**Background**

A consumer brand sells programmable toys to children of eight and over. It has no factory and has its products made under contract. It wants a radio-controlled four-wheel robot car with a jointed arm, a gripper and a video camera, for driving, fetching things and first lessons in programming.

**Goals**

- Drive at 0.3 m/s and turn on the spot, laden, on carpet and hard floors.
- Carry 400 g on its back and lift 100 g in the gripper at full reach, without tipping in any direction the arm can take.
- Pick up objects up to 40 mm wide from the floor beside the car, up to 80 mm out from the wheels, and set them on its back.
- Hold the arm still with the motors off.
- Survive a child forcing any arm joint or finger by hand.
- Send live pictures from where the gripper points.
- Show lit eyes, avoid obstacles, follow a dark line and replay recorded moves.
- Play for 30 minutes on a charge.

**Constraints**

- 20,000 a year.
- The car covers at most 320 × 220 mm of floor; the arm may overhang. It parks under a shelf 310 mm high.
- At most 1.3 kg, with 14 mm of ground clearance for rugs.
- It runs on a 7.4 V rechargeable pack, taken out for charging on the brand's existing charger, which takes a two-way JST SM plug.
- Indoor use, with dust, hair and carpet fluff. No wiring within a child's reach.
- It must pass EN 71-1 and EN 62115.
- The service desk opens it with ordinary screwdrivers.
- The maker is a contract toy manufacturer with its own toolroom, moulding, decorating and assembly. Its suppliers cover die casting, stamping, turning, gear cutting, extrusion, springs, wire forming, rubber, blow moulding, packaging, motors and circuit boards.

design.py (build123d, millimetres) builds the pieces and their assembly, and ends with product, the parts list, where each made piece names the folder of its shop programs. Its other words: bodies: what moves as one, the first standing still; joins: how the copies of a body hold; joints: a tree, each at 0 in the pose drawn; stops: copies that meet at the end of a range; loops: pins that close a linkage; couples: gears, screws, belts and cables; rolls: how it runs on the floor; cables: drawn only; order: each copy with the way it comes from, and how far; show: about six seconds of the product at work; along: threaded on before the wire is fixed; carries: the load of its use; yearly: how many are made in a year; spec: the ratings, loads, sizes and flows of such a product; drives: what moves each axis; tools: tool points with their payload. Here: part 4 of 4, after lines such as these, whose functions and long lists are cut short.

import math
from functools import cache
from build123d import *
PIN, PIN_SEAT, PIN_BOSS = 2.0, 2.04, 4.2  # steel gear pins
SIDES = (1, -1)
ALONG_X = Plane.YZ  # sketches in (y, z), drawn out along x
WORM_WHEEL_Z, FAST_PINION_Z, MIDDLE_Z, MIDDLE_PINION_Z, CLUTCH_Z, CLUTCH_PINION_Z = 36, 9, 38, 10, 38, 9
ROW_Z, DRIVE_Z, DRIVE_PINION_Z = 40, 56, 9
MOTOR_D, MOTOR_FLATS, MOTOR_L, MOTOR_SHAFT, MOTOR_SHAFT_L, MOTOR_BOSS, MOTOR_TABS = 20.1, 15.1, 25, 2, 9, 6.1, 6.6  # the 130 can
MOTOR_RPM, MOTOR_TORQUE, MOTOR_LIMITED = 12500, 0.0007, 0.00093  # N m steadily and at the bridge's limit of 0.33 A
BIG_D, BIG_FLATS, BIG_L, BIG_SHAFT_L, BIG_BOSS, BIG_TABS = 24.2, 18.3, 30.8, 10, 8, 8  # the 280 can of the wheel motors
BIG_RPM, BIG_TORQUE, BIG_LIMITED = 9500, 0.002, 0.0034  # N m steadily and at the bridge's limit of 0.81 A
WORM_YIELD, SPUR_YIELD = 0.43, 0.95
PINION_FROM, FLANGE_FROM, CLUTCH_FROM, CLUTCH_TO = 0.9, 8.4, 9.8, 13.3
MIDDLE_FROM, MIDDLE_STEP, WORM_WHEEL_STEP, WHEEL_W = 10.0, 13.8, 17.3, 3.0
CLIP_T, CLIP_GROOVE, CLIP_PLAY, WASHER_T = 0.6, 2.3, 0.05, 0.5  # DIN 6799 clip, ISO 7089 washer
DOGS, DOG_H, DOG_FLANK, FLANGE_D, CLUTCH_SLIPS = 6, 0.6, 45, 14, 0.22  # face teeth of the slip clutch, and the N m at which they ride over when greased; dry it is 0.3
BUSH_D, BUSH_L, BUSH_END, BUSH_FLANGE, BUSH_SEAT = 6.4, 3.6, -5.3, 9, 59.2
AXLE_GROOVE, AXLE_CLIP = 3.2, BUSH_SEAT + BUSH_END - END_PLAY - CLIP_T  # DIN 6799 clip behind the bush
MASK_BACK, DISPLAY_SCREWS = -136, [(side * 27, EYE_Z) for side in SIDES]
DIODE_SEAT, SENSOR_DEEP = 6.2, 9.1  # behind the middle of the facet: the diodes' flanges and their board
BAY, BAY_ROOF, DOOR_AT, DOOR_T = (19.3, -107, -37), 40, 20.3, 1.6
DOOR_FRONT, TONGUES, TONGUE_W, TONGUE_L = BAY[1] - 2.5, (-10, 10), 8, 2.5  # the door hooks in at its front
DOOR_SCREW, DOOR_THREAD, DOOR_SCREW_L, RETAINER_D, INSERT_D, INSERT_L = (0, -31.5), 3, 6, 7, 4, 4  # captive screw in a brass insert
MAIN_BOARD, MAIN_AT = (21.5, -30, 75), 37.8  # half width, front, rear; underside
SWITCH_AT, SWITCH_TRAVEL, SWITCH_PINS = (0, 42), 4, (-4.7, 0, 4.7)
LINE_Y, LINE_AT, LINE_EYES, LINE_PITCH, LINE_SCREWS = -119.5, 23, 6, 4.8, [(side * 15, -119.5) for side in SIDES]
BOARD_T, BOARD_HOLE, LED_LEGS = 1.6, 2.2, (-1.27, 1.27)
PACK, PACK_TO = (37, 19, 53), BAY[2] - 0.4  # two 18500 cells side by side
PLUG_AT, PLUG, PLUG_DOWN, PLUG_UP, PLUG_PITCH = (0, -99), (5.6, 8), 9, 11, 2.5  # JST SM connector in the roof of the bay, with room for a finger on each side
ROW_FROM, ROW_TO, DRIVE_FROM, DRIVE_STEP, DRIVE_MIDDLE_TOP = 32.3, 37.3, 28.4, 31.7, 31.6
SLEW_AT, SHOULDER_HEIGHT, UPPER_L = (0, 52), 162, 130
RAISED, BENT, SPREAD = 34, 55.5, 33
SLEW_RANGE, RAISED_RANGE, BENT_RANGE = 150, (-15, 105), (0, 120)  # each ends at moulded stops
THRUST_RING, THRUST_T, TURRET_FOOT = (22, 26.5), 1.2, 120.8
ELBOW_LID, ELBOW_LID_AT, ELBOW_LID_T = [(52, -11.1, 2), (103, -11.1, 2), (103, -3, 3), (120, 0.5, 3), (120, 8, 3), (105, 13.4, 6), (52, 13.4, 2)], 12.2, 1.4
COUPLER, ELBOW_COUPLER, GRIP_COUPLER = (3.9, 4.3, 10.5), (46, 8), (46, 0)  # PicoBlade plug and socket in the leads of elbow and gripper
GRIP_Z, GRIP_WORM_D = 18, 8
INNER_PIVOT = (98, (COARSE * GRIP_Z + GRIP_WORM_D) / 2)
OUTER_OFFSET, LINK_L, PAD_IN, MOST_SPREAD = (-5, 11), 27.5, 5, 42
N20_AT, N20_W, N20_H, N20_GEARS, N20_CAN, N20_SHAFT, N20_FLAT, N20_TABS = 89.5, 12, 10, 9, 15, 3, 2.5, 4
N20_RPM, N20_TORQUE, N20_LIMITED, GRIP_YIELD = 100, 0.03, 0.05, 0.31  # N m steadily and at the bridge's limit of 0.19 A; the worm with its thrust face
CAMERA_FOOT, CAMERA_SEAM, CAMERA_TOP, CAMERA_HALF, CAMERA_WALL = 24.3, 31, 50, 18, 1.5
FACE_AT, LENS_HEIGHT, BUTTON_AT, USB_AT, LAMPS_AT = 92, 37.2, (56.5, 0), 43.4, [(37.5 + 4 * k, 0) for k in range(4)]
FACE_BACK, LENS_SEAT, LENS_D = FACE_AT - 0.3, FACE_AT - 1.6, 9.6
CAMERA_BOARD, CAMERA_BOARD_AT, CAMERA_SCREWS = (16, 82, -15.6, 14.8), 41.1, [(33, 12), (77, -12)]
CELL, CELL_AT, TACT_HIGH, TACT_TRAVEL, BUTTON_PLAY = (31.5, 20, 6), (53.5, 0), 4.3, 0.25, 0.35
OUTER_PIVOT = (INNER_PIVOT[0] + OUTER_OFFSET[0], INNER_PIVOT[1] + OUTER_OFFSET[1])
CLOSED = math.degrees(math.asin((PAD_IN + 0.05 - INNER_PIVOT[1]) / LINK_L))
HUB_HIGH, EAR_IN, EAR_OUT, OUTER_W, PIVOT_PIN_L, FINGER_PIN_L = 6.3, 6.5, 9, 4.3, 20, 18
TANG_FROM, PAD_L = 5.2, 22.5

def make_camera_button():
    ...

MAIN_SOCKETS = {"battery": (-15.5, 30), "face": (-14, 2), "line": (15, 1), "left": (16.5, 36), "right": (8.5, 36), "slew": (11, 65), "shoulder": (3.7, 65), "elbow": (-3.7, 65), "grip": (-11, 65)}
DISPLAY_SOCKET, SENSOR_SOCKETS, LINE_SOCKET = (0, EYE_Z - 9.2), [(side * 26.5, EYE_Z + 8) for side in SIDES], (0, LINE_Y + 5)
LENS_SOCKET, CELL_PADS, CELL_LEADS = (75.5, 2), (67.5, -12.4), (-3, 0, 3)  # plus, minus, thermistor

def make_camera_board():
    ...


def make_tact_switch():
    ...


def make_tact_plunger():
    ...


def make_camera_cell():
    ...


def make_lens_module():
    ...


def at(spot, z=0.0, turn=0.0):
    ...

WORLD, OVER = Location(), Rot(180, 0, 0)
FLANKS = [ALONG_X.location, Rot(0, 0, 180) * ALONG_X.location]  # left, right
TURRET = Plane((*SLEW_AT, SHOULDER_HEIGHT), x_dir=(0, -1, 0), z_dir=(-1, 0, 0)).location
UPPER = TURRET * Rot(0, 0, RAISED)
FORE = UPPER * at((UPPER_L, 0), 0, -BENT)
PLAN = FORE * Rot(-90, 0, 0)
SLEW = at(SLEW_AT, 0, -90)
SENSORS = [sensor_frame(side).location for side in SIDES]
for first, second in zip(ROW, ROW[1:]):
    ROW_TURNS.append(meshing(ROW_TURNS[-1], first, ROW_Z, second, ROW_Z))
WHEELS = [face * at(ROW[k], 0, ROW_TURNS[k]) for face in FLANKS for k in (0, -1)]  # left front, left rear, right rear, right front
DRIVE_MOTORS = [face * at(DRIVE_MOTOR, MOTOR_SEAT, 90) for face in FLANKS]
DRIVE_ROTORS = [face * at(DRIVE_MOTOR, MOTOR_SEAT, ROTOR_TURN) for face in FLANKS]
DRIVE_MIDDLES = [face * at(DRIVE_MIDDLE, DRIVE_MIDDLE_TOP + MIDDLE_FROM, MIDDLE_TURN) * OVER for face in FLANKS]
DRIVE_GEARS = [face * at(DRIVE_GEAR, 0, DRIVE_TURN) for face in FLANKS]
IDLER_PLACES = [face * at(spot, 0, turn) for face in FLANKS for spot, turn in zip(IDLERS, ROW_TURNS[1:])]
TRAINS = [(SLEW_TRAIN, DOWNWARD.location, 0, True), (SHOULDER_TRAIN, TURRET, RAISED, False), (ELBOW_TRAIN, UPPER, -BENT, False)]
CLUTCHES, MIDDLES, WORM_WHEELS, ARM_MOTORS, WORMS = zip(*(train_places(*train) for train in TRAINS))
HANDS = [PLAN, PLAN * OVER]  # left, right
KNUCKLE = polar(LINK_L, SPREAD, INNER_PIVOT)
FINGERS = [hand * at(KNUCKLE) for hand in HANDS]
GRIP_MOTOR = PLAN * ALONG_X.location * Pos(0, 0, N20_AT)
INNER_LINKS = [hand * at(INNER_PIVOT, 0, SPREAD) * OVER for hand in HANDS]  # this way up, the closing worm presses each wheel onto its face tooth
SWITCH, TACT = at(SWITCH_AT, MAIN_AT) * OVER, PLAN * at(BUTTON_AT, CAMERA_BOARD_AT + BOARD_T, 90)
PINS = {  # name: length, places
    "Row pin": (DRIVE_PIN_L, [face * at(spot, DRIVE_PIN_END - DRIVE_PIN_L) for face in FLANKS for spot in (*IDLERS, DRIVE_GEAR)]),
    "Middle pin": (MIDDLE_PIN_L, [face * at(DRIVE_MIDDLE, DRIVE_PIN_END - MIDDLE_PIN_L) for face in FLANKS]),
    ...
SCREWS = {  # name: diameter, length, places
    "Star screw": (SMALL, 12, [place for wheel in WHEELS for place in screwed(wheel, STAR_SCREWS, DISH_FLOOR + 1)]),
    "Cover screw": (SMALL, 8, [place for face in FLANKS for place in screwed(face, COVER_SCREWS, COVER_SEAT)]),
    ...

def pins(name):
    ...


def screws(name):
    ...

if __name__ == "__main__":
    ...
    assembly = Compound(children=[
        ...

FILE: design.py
        PLAN * ALONG_X.location * at((0, LENS_HEIGHT), LENS_SEAT) * make_lens_module(),  # Lens module-1
        PLAN * at(BUTTON_AT) * make_camera_button(),  # Camera button-1
        TACT * make_tact_switch(),  # Tact switch-1
        TACT * make_tact_plunger(),  # Tact plunger-1
        PLAN * Pos(0, 0, CAMERA_BOARD_AT) * make_camera_board(),  # Camera board-1
        PLAN * at(CELL_AT, CAMERA_SEAM) * make_camera_cell(),  # Camera cell-1
        *pins("Row pin"),  # Row pin
        *pins("Middle pin"),  # Middle pin
        *pins("Slew pin"),  # Slew pin
        *pins("Shoulder pin"),  # Shoulder pin
        *pins("Elbow pin"),  # Elbow pin
        *pins("Pivot pin"),  # Pivot pin
        *pins("Finger pin"),  # Finger pin
        *screws("Star screw"),  # Star screw
        *screws("Cover screw"),  # Cover screw
        *screws("Motor screw"),  # Motor screw
        *screws("Case screw"),  # Case screw
        *screws("Body screw"),  # Body screw
        *screws("Board screw"),  # Board screw
        *screws("Line screw"),  # Line screw
        *screws("Nose screw"),  # Nose screw
        *screws("Bumper screw"),  # Bumper screw
        *screws("Display screw"),  # Display screw
        *screws("Tail screw"),  # Tail screw
        *screws("Pedestal screw"),  # Pedestal screw
        *screws("Tray screw"),  # Tray screw
        *screws("Slew screw"),  # Slew screw
        *screws("Through screw"),  # Through screw
        *screws("Gearcase screw"),  # Gearcase screw
        *screws("Lid screw"),  # Lid screw
        *screws("Shell screw"),  # Shell screw
        *screws("Link screw"),  # Link screw
        *screws("Elbow lid screw"),  # Elbow lid screw
        *screws("Hub screw"),  # Hub screw
        *screws("Gripper screw"),  # Gripper screw
        *screws("Camera screw"),  # Camera screw
        *screws("Foot screw"),  # Foot screw
    ])

# ================================================================ The product
WHITE, GREY, DARK, BLACK = "#ececec plastic", "#77787c plastic", "#434448 plastic", "#141416 plastic"
ACETAL = "acetal (POM)"
MADE = [
    ("ABS", WHITE, "Body, Nose, Tail plate, Fog lamp, Rim, Left turret, Right turret, Left upper arm, Right upper arm, Left forearm, Right forearm, Gripper top, Gripper bottom, Camera foot, Camera base, Camera shell, Camera button"),
    ("ABS", GREY, "Bumper, Pedestal, Pedestal tray, Outer link, Finger"),
    ("ABS", "#a2a3a6 plastic", "Shoulder cap, Elbow cap"),
    ("ABS", DARK, "Chassis, Battery door, Hub star, Drive case, Drive cover, Motor cap, Shoulder gearcase, Gearcase lid, Elbow lid"),
    ("ABS", BLACK, "Rim back, Display mask, Left sensor bezel, Right sensor bezel, Left brace, Right brace, Camera face"),
    ("PC", "#050506 gloss plastic", "Visor"),
    ("PC", "#55f2ec plastic", "Eye lens"),
    ("TPE", "black rubber", "Tyre, Finger pad"),
    (ACETAL, WHITE, "Axle bush, Wheel gear, Idler, Drive gear, Motor pinion, Middle gear, Worm wheel, Clutch pinion, Clutch wheel, Thrust ring, Slew gear, Slew hub, Shoulder gear, Elbow gear, Grip wheel"),
    (ACETAL, GREY, "Inner link"),
    ("PA6", "#e6dcc0 plastic", "Worm, Grip worm"),
    ("free-cutting steel 11SMn30", "zinc steel", "Axle"),
    ("cold-heading steel C10C", "steel", "Clutch shaft"),
    ("spring steel", "steel", "Clutch spring"),
    ("FR4", "green", "Main board, Display board, Line board, Sensor board, Camera board"),
]
MOTOR_130, MOTOR_N20, SLIDE_SWITCH = "small brushed DC motor 130, 6 V, 12500 rpm, knurled shaft", "micro metal gear motor N20, 6 V, 100 rpm", "slide switch SPDT, 12.7 x 6.9, 4 mm travel, lever 4"
TACT_SWITCH = "tactile switch 6 x 6 x 4.3, surface mount, 1.6 N"
MOTOR_280 = "small brushed DC motor 280, 6 V, 9500 rpm, knurled shaft"
BOUGHT = {
    "Motor": {"bought": MOTOR_130, "material": "steel", "finish": "zinc steel", "grams": 16.6},
    "Motor shaft": {"bought": MOTOR_130, "material": "steel", "finish": "steel", "grams": 0.27},
    "Wheel motor": {"bought": MOTOR_280, "material": "steel", "finish": "zinc steel", "grams": 41.5},
    "Wheel motor shaft": {"bought": MOTOR_280, "material": "steel", "finish": "steel", "grams": 0.3},
    "Grip motor": {"bought": MOTOR_N20, "material": "steel", "finish": "zinc steel", "grams": 8.5},
    "Grip motor shaft": {"bought": MOTOR_N20, "material": "steel", "finish": "steel", "grams": 1.5},
    "Switch": {"bought": SLIDE_SWITCH, "material": "zinc steel", "finish": "zinc steel", "grams": 1.54},
    "Switch lever": {"bought": SLIDE_SWITCH, "material": "pom", "finish": "black plastic", "grams": 0.3},
    "Tact switch": {"bought": TACT_SWITCH, "material": "pa6", "finish": "black plastic", "grams": 0.25},
    "Tact plunger": {"bought": TACT_SWITCH, "material": "pom", "finish": "grey plastic", "grams": 0.025},
    "Battery": {"bought": "lithium-ion battery pack 2S 18500, 7.4 V, 1500 mAh, 6 A, with protection board, thermistor and lead", "material": "steel cells in PVC sleeve", "finish": "blue plastic", "grams": 70},
    "Battery connector": {"bought": "keyed panel connector JST SM, 2 ways, 3 A", "material": "pa6", "finish": "black plastic", "grams": 1},
    "Lead coupler": {"bought": "keyed in-line connector Molex PicoBlade, 2 ways, 1 A", "material": "pa6", "finish": "#e8e2d0 plastic", "grams": 0.2},
    "Camera cell": {"bought": "lithium polymer pouch cell 602030, 3.7 V, 300 mAh, with protection board, thermistor and leads", "material": "foil pouch, lithium polymer", "finish": "silver foil", "grams": 7},
    "Lens module": {"bought": "camera module OV2640 with wide lens, 80 degrees from top to bottom, and flat lead, 3.3 V, 0.15 W", "material": "plastic and glass", "finish": "#1b1d52 gloss plastic", "grams": 1.5},
    "Infrared LED": {"bought": "LED 3", "finish": "#202028 gloss plastic"},  # the 940 nm kind with a 40 degree beam, in the standard 3 mm case
    "Phototransistor": {"bought": "phototransistor 3 mm, 940 nm, 50 degree view, with daylight filter", "material": "epoxy", "finish": "#202028 gloss plastic", "grams": 0.1},
    "Clutch washer": {"bought": "ISO7089 M3"},
    "Clutch clip": {"bought": f"DIN6799 {CLIP_GROOVE}"},
    "Axle clip": {"bought": f"DIN6799 {AXLE_GROOVE}"},
    "Door screw": {"bought": f"ISO7045 M{DOOR_THREAD}x{DOOR_SCREW_L}", "finish": "blackened steel"},
    "Door insert": {"bought": f"INSERT M{DOOR_THREAD}x{INSERT_L}"},
    "Screw retainer": {"bought": f"push-on retaining washer for M{DOOR_THREAD}, nylon", "material": "pa6", "finish": "black plastic", "grams": 0.02},
    **{name: {"bought": f"ISO2338 {PIN:g}x{length}"} for name, (length, _) in PINS.items()},
    "Finger pin": {"bought": f"knurled pin {PIN:g} x {FINGER_PIN_L}", "material": "steel", "finish": "steel", "grams": 0.44},
    **{name: {"bought": f"TAPPING {d:g}x{length}", "finish": "blackened steel"} for name, (d, length, _) in SCREWS.items()},
}


def named(pieces, *numbers):
    """Copy names: each of the pieces, with each of the numbers."""
    return [f"{piece}-{number}" for piece in pieces.split(", ") for number in numbers or [1]]


def every(name):
    return named(name, *range(1, len({**PINS, **SCREWS}[name][-1]) + 1))


def point(frame, x=0.0, y=0.0, z=0.0):
    return [round(v, 4) for v in (frame * Pos(x, y, z)).position]


def way(frame, x=0, y=0, z=1):
    return [round(v, 6) for v in (frame * Pos(x, y, z)).position - frame.position]


bodies = {
    "chassis": ["Chassis-1"],
    "turret": named("Left turret, Right turret, Slew hub, Slew gear, Shoulder gearcase, Gearcase lid, Through screw, Gearcase screw, Lid screw, Shell screw") + ["Motor-2"] + every("Slew screw") + every("Shoulder pin"),
    "upper arm": named("Left upper arm, Right upper arm, Shoulder gear, Hub screw, Elbow lid, Lead coupler") + named("Shoulder cap, Elbow lid screw", 1, 2) + ["Motor-3", "Shell screw-2"] + named("Link screw", 1, 2, 3) + every("Elbow pin"),
    "forearm": named("Left forearm, Right forearm, Elbow gear, Gripper top, Gripper bottom, Grip motor, Camera foot, Camera base, Camera shell, Camera face, Lens module, Tact switch, Camera board, Camera cell")
    + named("Hub screw, Lead coupler", 2) + named("Elbow cap, Camera screw, Foot screw", 1, 2) + every("Gripper screw") + named("Link screw", 4, 5, 6, 7) + every("Pivot pin"),
    "switch lever": ["Switch lever-1"],
    "camera button": named("Camera button, Tact plunger"),
}
joints = [
    {"name": "slew", "type": "hinge", "on": "chassis", "moves": "turret", "at": point(SLEW, z=TURRET_FOOT), "axis": [0, 0, 1], "range": [-SLEW_RANGE, SLEW_RANGE]},
    {"name": "shoulder", "type": "hinge", "on": "turret", "moves": "upper arm", "at": point(UPPER), "axis": way(UPPER), "range": [angle - RAISED for angle in RAISED_RANGE]},
    {"name": "elbow", "type": "hinge", "on": "upper arm", "moves": "forearm", "at": point(FORE), "axis": way(FORE), "range": [BENT - angle for angle in BENT_RANGE[::-1]]},
    {"name": "power", "type": "slide", "on": "chassis", "moves": "switch lever", "at": point(SWITCH, z=8), "axis": [1, 0, 0], "range": [0, SWITCH_TRAVEL], "holds_by": ["Switch-1", "Switch lever-1"]},
    {"name": "camera button", "type": "slide", "on": "forearm", "moves": "camera button", "at": point(TACT, z=TACT_HIGH), "axis": way(TACT, z=-1), "range": [0, TACT_TRAVEL], "holds_by": ["Tact switch-1", "Tact plunger-1"]},
]
stops = [
    *({"joint": "slew", "at": side * SLEW_RANGE, "between": ["Right turret-1", "Pedestal-1"]} for side in SIDES),
    *({"joint": "shoulder", "at": angle - RAISED, "between": ["Left upper arm-1", "Left turret-1"]} for angle in RAISED_RANGE),
    *({"joint": "elbow", "at": BENT - angle, "between": ["Left forearm-1", "Left upper arm-1"]} for angle in BENT_RANGE),
    {"joint": "grip", "at": MOST_SPREAD - SPREAD, "between": ["Outer link-1", "Gripper top-1"]},
]
couples, drives, loops = [], [], []


def turning(name, on, parts, place, axis, **more):
    """A body on a hinge of the same name."""
    bodies[name] = parts
    joints.append({"name": name, "type": "hinge", "on": on, "moves": name, "at": place, "axis": axis, **more})


def geared(follows, drive, ratio, follower, driver):
    couples.append({"follows": follows, "drive": drive, "ratio": ratio, "between": [follower, driver]})


def driven(joint, motor, shaft, torque, most, rpm, ratio, kept, worm, slips=math.inf):
    """torque, most (at the limit of its bridge), rpm: at the motor; kept: the share that the gearing passes on; slips: the clutch, at the joint."""
    drives.append({
        "joint": joint, "by": [motor, shaft], "rated": round(torque * ratio * kept, 3), "peak": round(min(most * ratio * kept, slips), 3), "speed": round(6 * rpm / ratio),
        "brake": worm,  # no brake is fitted: the self-locking worm holds the joint without power
    })


for k, (joint, host) in enumerate((("slew", "chassis"), ("shoulder", "turret"), ("elbow", "upper arm"))):
    train, frame, *_ = TRAINS[k]
    n, axis, sense = k + 1, joints[k]["axis"], -1 if joint == "slew" else 1
    turning(f"{joint} clutch", host, named("Clutch shaft, Clutch pinion, Clutch wheel, Clutch spring, Clutch washer", n) + named("Clutch clip", 2 * n - 1, 2 * n), point(CLUTCHES[k], z=CLUTCH_FROM), axis)
    turning(f"{joint} middle gear", host, [f"Middle gear-{n}"], point(MIDDLES[k], z=MIDDLE_STEP), axis)
    turning(f"{joint} worm wheel", host, [f"Worm wheel-{n}"], point(WORM_WHEELS[k], z=WORM_WHEEL_STEP), axis)
    turning(f"{joint} rotor", host, named("Motor shaft, Worm", n), point(WORMS[k]), way(WORMS[k]))
    geared(f"{joint} clutch", joint, -train.count / CLUTCH_PINION_Z, f"Clutch pinion-{n}", f"{joint.capitalize()} gear-1")
    geared(f"{joint} middle gear", f"{joint} clutch", -CLUTCH_Z / MIDDLE_PINION_Z, f"Middle gear-{n}", f"Clutch wheel-{n}")
    geared(f"{joint} worm wheel", f"{joint} middle gear", -MIDDLE_Z / FAST_PINION_Z, f"Worm wheel-{n}", f"Middle gear-{n}")
    geared(f"{joint} rotor", f"{joint} worm wheel", sense * train.worm_side * WORM_WHEEL_Z, f"Worm-{n}", f"Worm wheel-{n}")
    driven(joint, f"Motor-{n}", f"Motor shaft-{n}", MOTOR_TORQUE, MOTOR_LIMITED, MOTOR_RPM, train.ratio, WORM_YIELD * SPUR_YIELD**3, True, CLUTCH_SLIPS * train.count / CLUTCH_PINION_Z)

WHEEL_NAMES = ["left front wheel", "left rear wheel", "right rear wheel", "right front wheel"]
WHEEL_RATIO = MIDDLE_Z / FAST_PINION_Z * DRIVE_Z / MIDDLE_PINION_Z * ROW_Z / DRIVE_PINION_Z
for k, name in enumerate(WHEEL_NAMES):
    turning(name, "chassis", named("Tyre, Rim, Rim back, Hub star, Axle, Axle clip, Wheel gear", k + 1) + named("Star screw", *range(3 * k + 1, 3 * k + 4)), point(WHEELS[k], z=BUSH_SEAT - 2), [1, 0, 0])
for k, side in enumerate(("left", "right")):
    row = [(WHEEL_NAMES[2 * k], f"Wheel gear-{2 * k + 1}"), *((f"{side} idler {i + 1}", f"Idler-{5 * k + i + 1}") for i in range(5)), (WHEEL_NAMES[2 * k + 1], f"Wheel gear-{2 * k + 2}")]
    for (name, idler), place in zip(row[1:-1], IDLER_PLACES[5 * k:]):
        turning(name, "chassis", [idler], point(place, z=ROW_FROM), [1, 0, 0])
    for (drive, driver), (follows, follower) in zip(row, row[1:]):
        geared(follows, drive, -1, follower, driver)
    turning(f"{side} drive gear", "chassis", [f"Drive gear-{k + 1}"], point(DRIVE_GEARS[k], z=DRIVE_STEP), [1, 0, 0])
    turning(f"{side} middle gear", "chassis", [f"Middle gear-{k + 4}"], point(DRIVE_MIDDLES[k], z=MIDDLE_STEP), [1, 0, 0])
    turning(f"{side} rotor", "chassis", named("Wheel motor shaft, Motor pinion", k + 1), point(DRIVE_ROTORS[k]), [1, 0, 0])
    geared(f"{side} drive gear", row[3][0], -ROW_Z / DRIVE_PINION_Z, f"Drive gear-{k + 1}", row[3][1])
    geared(f"{side} middle gear", f"{side} drive gear", -DRIVE_Z / MIDDLE_PINION_Z, f"Middle gear-{k + 4}", f"Drive gear-{k + 1}")
    geared(f"{side} rotor", f"{side} middle gear", -MIDDLE_Z / FAST_PINION_Z, f"Motor pinion-{k + 1}", f"Middle gear-{k + 4}")
    driven(row[0][0], f"Wheel motor-{k + 1}", f"Wheel motor shaft-{k + 1}", BIG_TORQUE, BIG_LIMITED, BIG_RPM, WHEEL_RATIO, SPUR_YIELD**6, False)  # for both wheels of the side

for k, (side, inner) in enumerate((("left", "grip"), ("right", "right inner link"))):
    axis = way(HANDS[k])
    turning(inner, "forearm", named("Inner link, Grip wheel", k + 1) + [f"Clutch spring-{k + 4}"], point(HANDS[k], *INNER_PIVOT), axis, **({} if k else {"range": [round(CLOSED - SPREAD, 1), MOST_SPREAD - SPREAD]}))
    turning(f"{side} outer link", "forearm", [f"Outer link-{k + 1}"], point(HANDS[k], *OUTER_PIVOT), axis)
    turning(f"{side} finger", inner, named("Finger, Finger pad", k + 1) + named("Finger pin", 2 * k + 1, 2 * k + 2), point(FINGERS[k]), axis)
    loops.append({"between": [f"{side} finger", f"{side} outer link"], "at": point(FINGERS[k], *OUTER_OFFSET), "axis": axis})
turning("grip rotor", "forearm", named("Grip motor shaft, Grip worm"), point(GRIP_MOTOR), way(GRIP_MOTOR))
geared("grip rotor", "grip", -GRIP_Z, "Grip worm-1", "Grip wheel-1")
geared("right inner link", "grip rotor", -1 / GRIP_Z, "Grip wheel-2", "Grip worm-1")
driven("grip", "Grip motor-1", "Grip motor shaft-1", N20_TORQUE, N20_LIMITED, N20_RPM, GRIP_Z, GRIP_YIELD / 2, True, CLUTCH_SLIPS)  # for each finger: 3 to 5 N at its pad

BEZELS = named("Left sensor bezel, Right sensor bezel")
joins = [
    *([f"Tyre-{n}", f"Rim-{n}", "press"] for n in range(1, 5)),
    *([f"Axle bush-{n}", "Chassis-1", "press"] for n in range(1, 5)),  # locked by a ring, as the caps and braces are
    *([f"Worm-{n}", f"Motor shaft-{n}", "press"] for n in (1, 2, 3)),
    *([f"Motor pinion-{n}", f"Wheel motor shaft-{n}", "press"] for n in (1, 2)),
    *([f"Finger pin-{n}", f"Finger-{(n + 1) // 2}", "press"] for n in range(1, 5)),
    *([f"Finger pad-{n}", f"Finger-{n}", "glue"] for n in (1, 2)),
    *([f"{joint} cap-{n}", f"{side} {link}-1", "press"] for joint, link in (("Shoulder", "upper arm"), ("Elbow", "forearm")) for n, side in ((1, "Left"), (2, "Right"))),
    *([f"{side} brace-1", shell, "press"] for side in ("Left", "Right") for shell in named("Body, Chassis")),
    *([f"Fog lamp-{n}", "Bumper-1", "glue"] for n in (1, 2)),
    *([bezel, "Visor-1", "glue"] for bezel in BEZELS),
    *([diode, host, how] for n in (1, 2) for diode in named("Infrared LED, Phototransistor", n) for host, how in ((f"Sensor board-{n}", "solder"), (BEZELS[n - 1], "glue"))),
    ["Battery connector-1", "Chassis-1", "snap"], ["Switch-1", "Main board-1", "solder"], ["Tact switch-1", "Camera board-1", "solder"], ["Lens module-1", "Camera face-1", "glue"],
    ["Camera cell-1", "Camera base-1", "glue"],
    ["Door insert-1", "Chassis-1", "press"],  # knurled, and set hot
    ["Lead coupler-1", "Left upper arm-1", "glue"], ["Lead coupler-2", "Left forearm-1", "glue"],
]

UP, DOWN, AHEAD, BACK, LEFT, RIGHT = [0, 0, 1], [0, 0, -1], [0, -1, 0], [0, 1, 0], [1, 0, 0], [-1, 0, 0]


def first(parts):
    return {"put": parts}


def put(parts, side, travel=40):
    return {"put": parts, "from": side, "travel": travel}


def singly(pieces, side, travel=40, number=1):
    return [put([part], side, travel) for part in named(pieces, number)]


def group(name, *steps):
    return {"group": name, "steps": list(steps)}


def motor_unit(name, motor, n, gear, side):
    return group(f"{name} {n}", first(named(f"{motor}, {motor} shaft", n)), put([f"{gear}-{n}"], side, 12))


def clutch_unit(k):
    n, axis, across_it = k + 1, way(CLUTCHES[k]), way(CLUTCHES[k], -1, 0, 0)
    return group(f"clutch {n}", first([f"Clutch shaft-{n}"]), put([f"Clutch clip-{2 * n - 1}"], across_it, 8), *singly("Clutch pinion, Clutch wheel, Clutch spring, Clutch washer", axis, 26, n), put([f"Clutch clip-{2 * n}"], across_it, 8))


def drive_unit(k):
    n, out, inward = k + 1, way(FLANKS[k]), way(FLANKS[k], z=-1)
    return group(
        f"drive {n}", first([f"Drive case-{n}"]), put([f"@wheel motor {n}"], inward, 60), put([f"Motor cap-{n}"], inward), put(named("Motor screw", 2 * n - 1, 2 * n), inward),
        put(named("Row pin", *range(6 * k + 1, 6 * k + 7)) + [f"Middle pin-{n}"], out), put([f"Middle gear-{k + 4}"], out), put([f"Drive gear-{n}"], out),
        put(named("Idler", 5 * k + 1, 5 * k + 3, 5 * k + 5), out), put(named("Idler", 5 * k + 2, 5 * k + 4), out), put(named("Wheel gear", 2 * k + 1, 2 * k + 2), out), put([f"Drive cover-{n}"], out), put(named("Cover screw", *range(4 * k + 1, 4 * k + 5)), out))


def wheel_unit(k):
    n, out = k + 1, way(WHEELS[k])
    return group(f"wheel {n}", first([f"Rim-{n}"]), *singly("Tyre, Rim back", way(WHEELS[k], z=-1), number=n), put([f"Axle-{n}"], out, 80), put([f"Hub star-{n}"], out), put(named("Star screw", *range(3 * k + 1, 3 * k + 4)), out))


def finger_unit(k):
    n = k + 1
    return [
        group(f"grip wheel {n}", first([f"Grip wheel-{n}"]), put([f"Clutch spring-{k + 4}"], way(INNER_LINKS[k]), 12)),
        group(f"inner link {n}", first([f"Inner link-{n}"]), put([f"@grip wheel {n}"], way(INNER_LINKS[k], -1, 0, 0), 20)),
        group(f"finger {n}", first([f"Finger-{n}"]), put([f"Finger pad-{n}"], way(PLAN, 1, 0, 0)), put([f"@inner link {n}"], way(PLAN, -1, 0, 0)), put([f"Outer link-{n}"], way(PLAN, -1, 0, 0)), put(named("Finger pin", 2 * n - 1, 2 * n), way(PLAN))),
    ]


def sensor_unit(k):
    return group(f"sensor {k + 1}", first([f"Sensor board-{k + 1}"]), put(named("Infrared LED, Phototransistor", k + 1), way(SENSORS[k]), 12))


OVERHEAD, UNDERNEATH = way(PLAN), way(PLAN, z=-1)
order = [  # gears are greased as they go in, clutches are checked for slip as they are built, and leads are threaded and plugged before each shell closes; none of these is a step here
    *(motor_unit("motor", "Motor", k + 1, "Worm", way(WORMS[k])) for k in range(3)), *(motor_unit("wheel motor", "Wheel motor", k + 1, "Motor pinion", way(FLANKS[k])) for k in range(2)),
    *map(clutch_unit, range(3)), *map(drive_unit, range(2)), *map(wheel_unit, range(4)), *finger_unit(0), *finger_unit(1), *map(sensor_unit, range(2)),
    group("grip motor", first(named("Grip motor, Grip motor shaft")), put(["Grip worm-1"], way(GRIP_MOTOR), 12)),
    group("gripper", first(["Gripper bottom-1"]), put(["@grip motor"], OVERHEAD), put(["@finger 1", "@finger 2"], OVERHEAD), put(every("Pivot pin"), OVERHEAD), put(["Gripper top-1"], OVERHEAD), put(every("Gripper screw"), UNDERNEATH)),
    group("camera face", first(["Camera face-1"]), put(["Lens module-1"], way(PLAN, -1, 0, 0), 12)),
    group("camera board", first(["Camera board-1"]), put(named("Tact switch, Tact plunger"), OVERHEAD, 10)),
    group("camera top", first(["Camera shell-1"]), put(["Camera button-1"], UNDERNEATH), {"put": ["@camera board"], "path": [[1.2 * v for v in way(PLAN, 0, 1, 0)], [40 * v for v in UNDERNEATH]]}, put(["@camera face"], UNDERNEATH)),
    group("camera", first(["Camera base-1"]), put(["Camera cell-1"], OVERHEAD), put(["@camera top"], OVERHEAD), put(every("Camera screw"), UNDERNEATH), put(["Camera foot-1"], UNDERNEATH), put(every("Foot screw"), UNDERNEATH)),
    group("shoulder gearbox", first(["Shoulder gearcase-1"]), put(["@motor 2"], LEFT), put(every("Shoulder pin"), LEFT), put(["Worm wheel-2"], LEFT), put(["Middle gear-2"], LEFT), put(["@clutch 2"], LEFT), put(["Gearcase lid-1"], LEFT), put(["Lid screw-1"], RIGHT)),
    group("turret", first(["Left turret-1"]), put(["Shoulder gear-1"], RIGHT), put(["Slew hub-1"], RIGHT, 50), put(["@shoulder gearbox"], RIGHT, 50), put(["Gearcase screw-1"], RIGHT), put(["Right turret-1"], RIGHT), put(["Shell screw-1"], RIGHT), put(["Through screw-1"], LEFT)),
    group("pedestal", first(["Pedestal-1"]), put(["Thrust ring-1"], UP), put(["@turret"], UP), put(["Slew gear-1"], DOWN), put(every("Slew screw"), DOWN), put(["@clutch 1"], DOWN), put(every("Slew pin"), DOWN),
          put(["Middle gear-1"], DOWN), put(["Worm wheel-1"], DOWN), put(["@motor 1"], DOWN), put(["Pedestal tray-1"], DOWN), put(every("Tray screw"), DOWN)),
    # The arm is built lying on its left side. The turret's leads stand out of its right journal; their small plugs pass the trunnions as the right halves go on
    group("arm", first(["Left upper arm-1"]), put(["Elbow gear-1"], RIGHT), put(["Left forearm-1"], LEFT), put(["Hub screw-2"], LEFT), put(["@clutch 3"], RIGHT), put(every("Elbow pin"), RIGHT),
          put(["Middle gear-3"], RIGHT), put(["Worm wheel-3"], RIGHT), put(["@motor 3"], RIGHT), put(["Elbow lid-1"], RIGHT), put(every("Elbow lid screw"), RIGHT),
          put(["@pedestal"], RIGHT, 70), put(["Hub screw-1"], LEFT), put(["Lead coupler-1"], RIGHT), put(["Right upper arm-1"], RIGHT, 60), put(named("Link screw", 1, 2, 3) + ["Shell screw-2"], RIGHT),
          put(["@gripper"], RIGHT, 70), put(["@camera"], RIGHT, 60), put(["Lead coupler-2"], RIGHT), put(["Right forearm-1"], RIGHT), put(named("Link screw", 4, 5, 6, 7), RIGHT),
          put(named("Shoulder cap, Elbow cap"), LEFT, 20), put(named("Shoulder cap, Elbow cap", 2), RIGHT, 20)),
    group("nose", first(["Nose-1"]), put(["Visor-1"], AHEAD), put(BEZELS, AHEAD, 20), put(["@sensor 1", "@sensor 2"], BACK, 50),
          put(["Eye lens-1"], BACK), put(["Display mask-1"], BACK), put(["Display board-1"], BACK), put(every("Display screw"), BACK)),
    group("top", first(["Body-1"]), put(["@nose"], AHEAD, 60), put(every("Nose screw"), BACK, 24), put(["Tail plate-1"], UP), put(every("Tail screw"), DOWN), put(["@arm"], UP), put(every("Pedestal screw"), DOWN)),
    group("main board", first(["Main board-1"]), put(named("Switch, Switch lever"), DOWN, 12)),
    first(["Chassis-1"]), put(["Door insert-1"], DOWN), put(named("Axle bush", 1, 2), LEFT, 20), put(named("Axle bush", 3, 4), RIGHT, 20), put(["Battery connector-1"], DOWN),
    put(["Line board-1"], UP), put(every("Line screw"), UP), put(["@main board"], UP, 60), put(every("Board screw"), UP),
    put(["@drive 1"], UP, 70), put(["@drive 2"], UP, 70), put(every("Case screw"), UP), put(["@wheel 1", "@wheel 2"], LEFT, 50), put(["@wheel 3", "@wheel 4"], RIGHT, 50), put(named("Axle clip", 1, 2, 3, 4), UP),
    put(["@top"], UP, 60), put(every("Body screw"), DOWN, 60),  # the leads of arm and face are plugged into the main board first
    put(["Bumper-1"], AHEAD), put(every("Bumper screw"), DOWN), put(named("Fog lamp", 1, 2), AHEAD, 20), put(["Left brace-1"], LEFT, 20), put(["Right brace-1"], RIGHT, 20),
    put(["Battery-1"], DOWN), put(["Screw retainer-1"], DOWN),
    {"put": ["Battery door-1"], "turn": {"at": [0, DOOR_FRONT - 0.2, DOOR_AT - DOOR_T], "axis": LEFT, "angle": -12}, "path": [[0, 5, -1], [0, 0, -30]]}, put(["Door screw-1"], DOWN),
]

# Supply rails
#   7.4 V: the protected two-cell pack (6 A), unplugged in its bay for charging > AWG 22 > J1 > 3 A resettable fuse > 3 A slide switch, with a diode to ground behind it that trips the fuse on reversal
#          > three DRV8848 bridges (1 A a channel, 2 A in peaks), held to 6 V by their duty; about 2 A with all motors at work
#   3.3 V: AP63203 step-down converter on the main board, 0.35 A of its 2 A > ESP32 radio controller, display board, line board; the obstacle sensors' LEDs take 29 mA from a pulsed pin of the controller
#   3.7 V: the camera's own protected cell, 0.3 A, charged with 0.1 A at its USB-C socket while its thermistor reads 0 to 45 C > 3.3, 2.8 and 1.2 V regulators, which its button turns on and its controller off > ESP32-S3 and lens module
# Motors, each on a red and a black lead of AWG 28, with 100 nF across its socket; there are no brakes and no encoders: worms hold the arm, and moves are timed
# Each bridge limits its motor's current, and the controller reads that current: it stops a motor that is held, and finds the arm's zero at the stops
#   left and right wheels: U3, J4 and J5, limited to 0.81 A; the controller cuts laden turns short, after a time to be found by test
#   slew and shoulder: U4, J6 and J7, the latter up the slew hub; limited to 0.33 A, just under the slip of their clutches
#   elbow and gripper: U5, J8 and J9, up the slew hub and through the right trunnions to a coupler beside each motor; limited to 0.33 and 0.19 A
# Sensors: obstacle boards > display board J2 and J3 > eight-core lead > main board J2;  line board > four-core lead > main board J3
#   each of these leads joins pin 1 to pin 1 with its red core; those at the display board take half a twist for it
# Stop: the slide switch cuts every drive; the controller puts the bridges to sleep when the radio link is lost
# Each lead is tacked to its shell with hot-melt beside its motor, and has spare length for lifting the body off; neither is drawn
WIRE, CORE, BOARD_TOP = 0.9, 0.7, MAIN_AT + BOARD_T
FRAMES = {"chassis": WORLD, "turret": TURRET, "upper arm": UPPER, "forearm": FORE}
cables = []


def cable(d, colour, start, end, *legs):
    """legs: (body, points in that body's frame); start, end: the directions at its two ends."""
    spots = [(body, Vector(point(FRAMES[body], *spot))) for body, points in legs for spot in points]
    steps = [(b - a).normalized() for (_, a), (_, b) in zip(spots, spots[1:])]
    ways = [Vector(start), *(a + b for a, b in zip(steps, steps[1:])), Vector(end)]
    cables.append({"d": d, "finish": f"{colour} plastic", "through": [[body, [round(v, 2) for v in spot], [round(v, 3) for v in heading.normalized()]] for (body, spot), heading in zip(spots, ways)]})


def plugged(socket, pole=0):
    x, y = MAIN_SOCKETS[socket]
    return [(x + pole, y, BOARD_TOP), (x + pole, y, BOARD_TOP + 7)]


def ribbon(count):
    """Place and colour of each core of a signal lead, 1 mm apart."""
    return [(k - (count - 1) / 2, colour) for k, colour in enumerate(["red", "black", *["white"] * (count - 2)])]


def up_the_hub(socket, pole, ahead, right):
    """From a socket up through the deck and the tray, at this place in the slew hub's bore."""
    return "chassis", plugged(socket, pole) + [(-right, SLEW_AT[1] - ahead, z) for z in (72, 98)]


def to_upper_arm(socket, pole, lane):
    """On past the shoulder's gearcase and through the trunnion."""
    x, y = lane + 3, lane
    return (up_the_hub(socket, pole, lane + 0.5, 1.5), ("turret", [(lane + 0.5, -49, 1.5), (x - 1.5, -42.6, 2.8), (x, -38.3, 7.8), (x, -33.5, 11.8), (x, -20, 12), (lane + 0.5, -5, 12)]),
            ("upper arm", [(0, y, 17.5), (4.5, y, 23.2), (18, y, 23.4), (27, y, 21), (36, y, 14.5)]))


for pole, colour in ((1, "red"), (-1, "black")):
    half, tab = pole / 2, pole * MOTOR_TABS
    x, y = PLUG_AT[0], PLUG_AT[1] + half * PLUG_PITCH
    cable(1.4, colour, AHEAD, UP, ("chassis", [(-9.5 - 2 * pole, PACK_TO - PACK[2], DOOR_AT + 3.5), (x, y, BAY_ROOF - PLUG_DOWN)]))
    cable(1.4, colour, UP, DOWN, ("chassis", [(x, y, BAY_ROOF + PLUG_UP), (pole - 6, -86, 59), (pole - 18, -52, 52), (pole - 18, 5, 53), (pole - 16, 23, 54), *plugged("battery", half * PLUG_PITCH)[::-1]]))
    for socket, motor, side, route in (("left", DRIVE_MOTORS[0], 1, [(8, 41, 53), (-12, 36, 58)]), ("right", DRIVE_MOTORS[1], -1, [(11, 27, 52), (18, -2, 53)])):
        x, y, z = point(motor, BIG_TABS * pole, 0, -BIG_L - 3.3)
        cable(WIRE, colour, UP, [side, 0, 0], ("chassis", plugged(socket, pole) + [(u + half, v, w + half) for u, v, w in route] + [(x - side * 6, y + 4, z - 2), (x, y, z)]))
    x, y, z = point(ARM_MOTORS[0], tab, 0, -MOTOR_L - 2.8)
    cable(WIRE, colour, UP, AHEAD, ("chassis", plugged("slew", pole) + [(3 + half, 56.5, 72), (2.5 + half, 56.5, 90), (-2.5, 60 + half, 97 + half), (x + 4, 61.5 + half, 97.5 + half), (x, y, z)]))
    cable(WIRE, colour, UP, BACK, up_the_hub("shoulder", pole, -2.4, half - 0.6), ("turret", [(-2.4, -49, half - 0.6), (-3.4, -42, half), (-7.5, -37.4, 3.4 + 0.75 * tab), (-12.6, -37.3, 3.4 + tab)]))
    (x, y), end, lane = ELBOW_COUPLER, COUPLER[2] / 2, 0.62 * pole
    cable(WIRE, colour, UP, LEFT, *to_upper_arm("elbow", pole, half - 1), ("upper arm", [(x - 2, y - 2 + lane, 11.5), (x, y + lane, end)]))
    cable(WIRE, colour, LEFT, way(ARM_MOTORS[2]), ("upper arm", [(x, y + lane, -end), (x - 5.5, y + lane, -10), (x - 6.5, 1 + lane, -6), (x, -3.2 + lane, 3 + 0.9 * tab), (52.3, -3.2, 4.3 + tab)]))
    (x, y), above = GRIP_COUPLER, ELBOW_LID_AT + ELBOW_LID_T + 1.6
    cable(WIRE, colour, UP, way(GRIP_MOTOR), *to_upper_arm("grip", pole, half + 1), ("upper arm", [(50, 6 + half, above), (78, 6 + half, above), (92, 1 + half, above), (104, half - 4, above), (115, half - 4, 12.5), (125, half - 1.5, 11)]),
          ("forearm", [(0, half, 16), (4.5, half, 21.2), (16, half, 21.2), (23, half, 15.5), (32, lane, 2), (x - end, y + lane, -1)]))
    cable(WIRE, colour, way(GRIP_MOTOR), way(GRIP_MOTOR), ("forearm", [(x + end, y + lane, -1), (58, 0, pole * N20_TABS), (N20_AT - N20_GEARS - N20_CAN - 2.8, 0, pole * N20_TABS)]))
for k, (pad, colour) in enumerate(zip(CELL_LEADS, ("red", "black", "yellow"))):
    x, y = CELL_PADS
    cable(WIRE, colour, way(PLAN, 1, 0, 0), OVERHEAD, ("forearm", [(CELL_AT[0] + CELL[0] / 2, 33.5, -2 - 2 * k), (72.6 + 1.2 * k, 33.5, 2.5), (x + 3 + 0.6 * pad, 35.3 + 0.6 * k, 10), (x + pad, CAMERA_BOARD_AT, -y)]))
for sensor, (x, z) in zip(SENSORS, SENSOR_SOCKETS):
    for lane, colour in ribbon(3):
        turn = (math.copysign(36, x), -120.5, z - lane * math.copysign(1.5, x))
        cable(CORE, colour, way(sensor, z=-1), AHEAD, ("chassis", [point(sensor, -lane, 0, -SENSOR_DEEP - BOARD_T), turn, (x - lane, MASK_BACK + BOARD_T, z)]))
for lane, colour in ribbon(8):
    twist = [(-lane, MASK_BACK + BOARD_T, DISPLAY_SOCKET[1]), (-8, -112, 48 + 1.2 * lane)]
    route = [(-10, -60, 46.5), (-11, -28, 46.5), (-13, -8, 50.5), plugged("face")[0]]
    cable(CORE, colour, BACK, DOWN, ("chassis", twist + [(x + lane, y, z) for x, y, z in route]))
for lane, colour in ribbon(4):
    route = [(*LINE_SOCKET, LINE_AT + BOARD_T), (3, -114.5, 36), (8, -103, 46), (11, -60, 46), (14, -8, 49), plugged("line")[0]]
    cable(CORE, colour, UP, DOWN, ("chassis", [(x + lane, y, z) for x, y, z in route]))
cable(0.3, "orange", way(PLAN, -1, 0, 0), way(PLAN, -1, 0, 0.3), ("forearm", [(LENS_SEAT - 3.2, LENS_HEIGHT, 0), (82, 39.6, -1), (LENS_SOCKET[0], CAMERA_BOARD_AT - 0.15, -LENS_SOCKET[1])]))

product = {
    "name": "Four-wheel toy rover with arm, gripper and camera",
    "yearly": 20000,
    "pieces": {**{name: {"folder": name.lower().replace(" ", "_"), "material": material, "finish": finish} for material, finish, names in MADE for name in names.split(", ")}, **BOUGHT},
    "bodies": bodies, "joins": joins, "joints": joints, "stops": stops, "couples": couples, "loops": loops, "drives": drives, "cables": cables, "order": order,
    "rolls": {"along": AHEAD, "wheels": [[name, f"Tyre-{k + 1}"] for k, name in enumerate(WHEEL_NAMES)]},  # it also turns, by running its sides at different speeds
    "tools": [{"on": "Finger pad-1", "at": point(PLAN, KNUCKLE[0] + TANG_FROM + PAD_L / 2), "payload_kg": 0.1}],
    "carries": [{"on": ["Body-1"], "newtons": 4}],
    "spec": {"grams": 1150, "volts": 7.4},
    "show": [
        {"move": {"roll": 120}, "light": True, "seconds": 1.0},
        {"move": {"slew": 90, "grip": 8}, "seconds": 1.0},
        {"move": {"shoulder": -38, "elbow": -15}, "seconds": 1.0},
        {"move": {"grip": -30}, "seconds": 0.5},
        {"move": {"shoulder": 20, "elbow": -30}, "seconds": 1.0},
        {"move": {"slew": 0}, "seconds": 1.0},
        {"move": {"shoulder": 2, "elbow": -59}, "seconds": 0.8},
        {"move": {"grip": 0}, "seconds": 0.5},
        {"move": {"roll": 0, "shoulder": 0, "elbow": 0}, "seconds": 1.0},
    ],
}
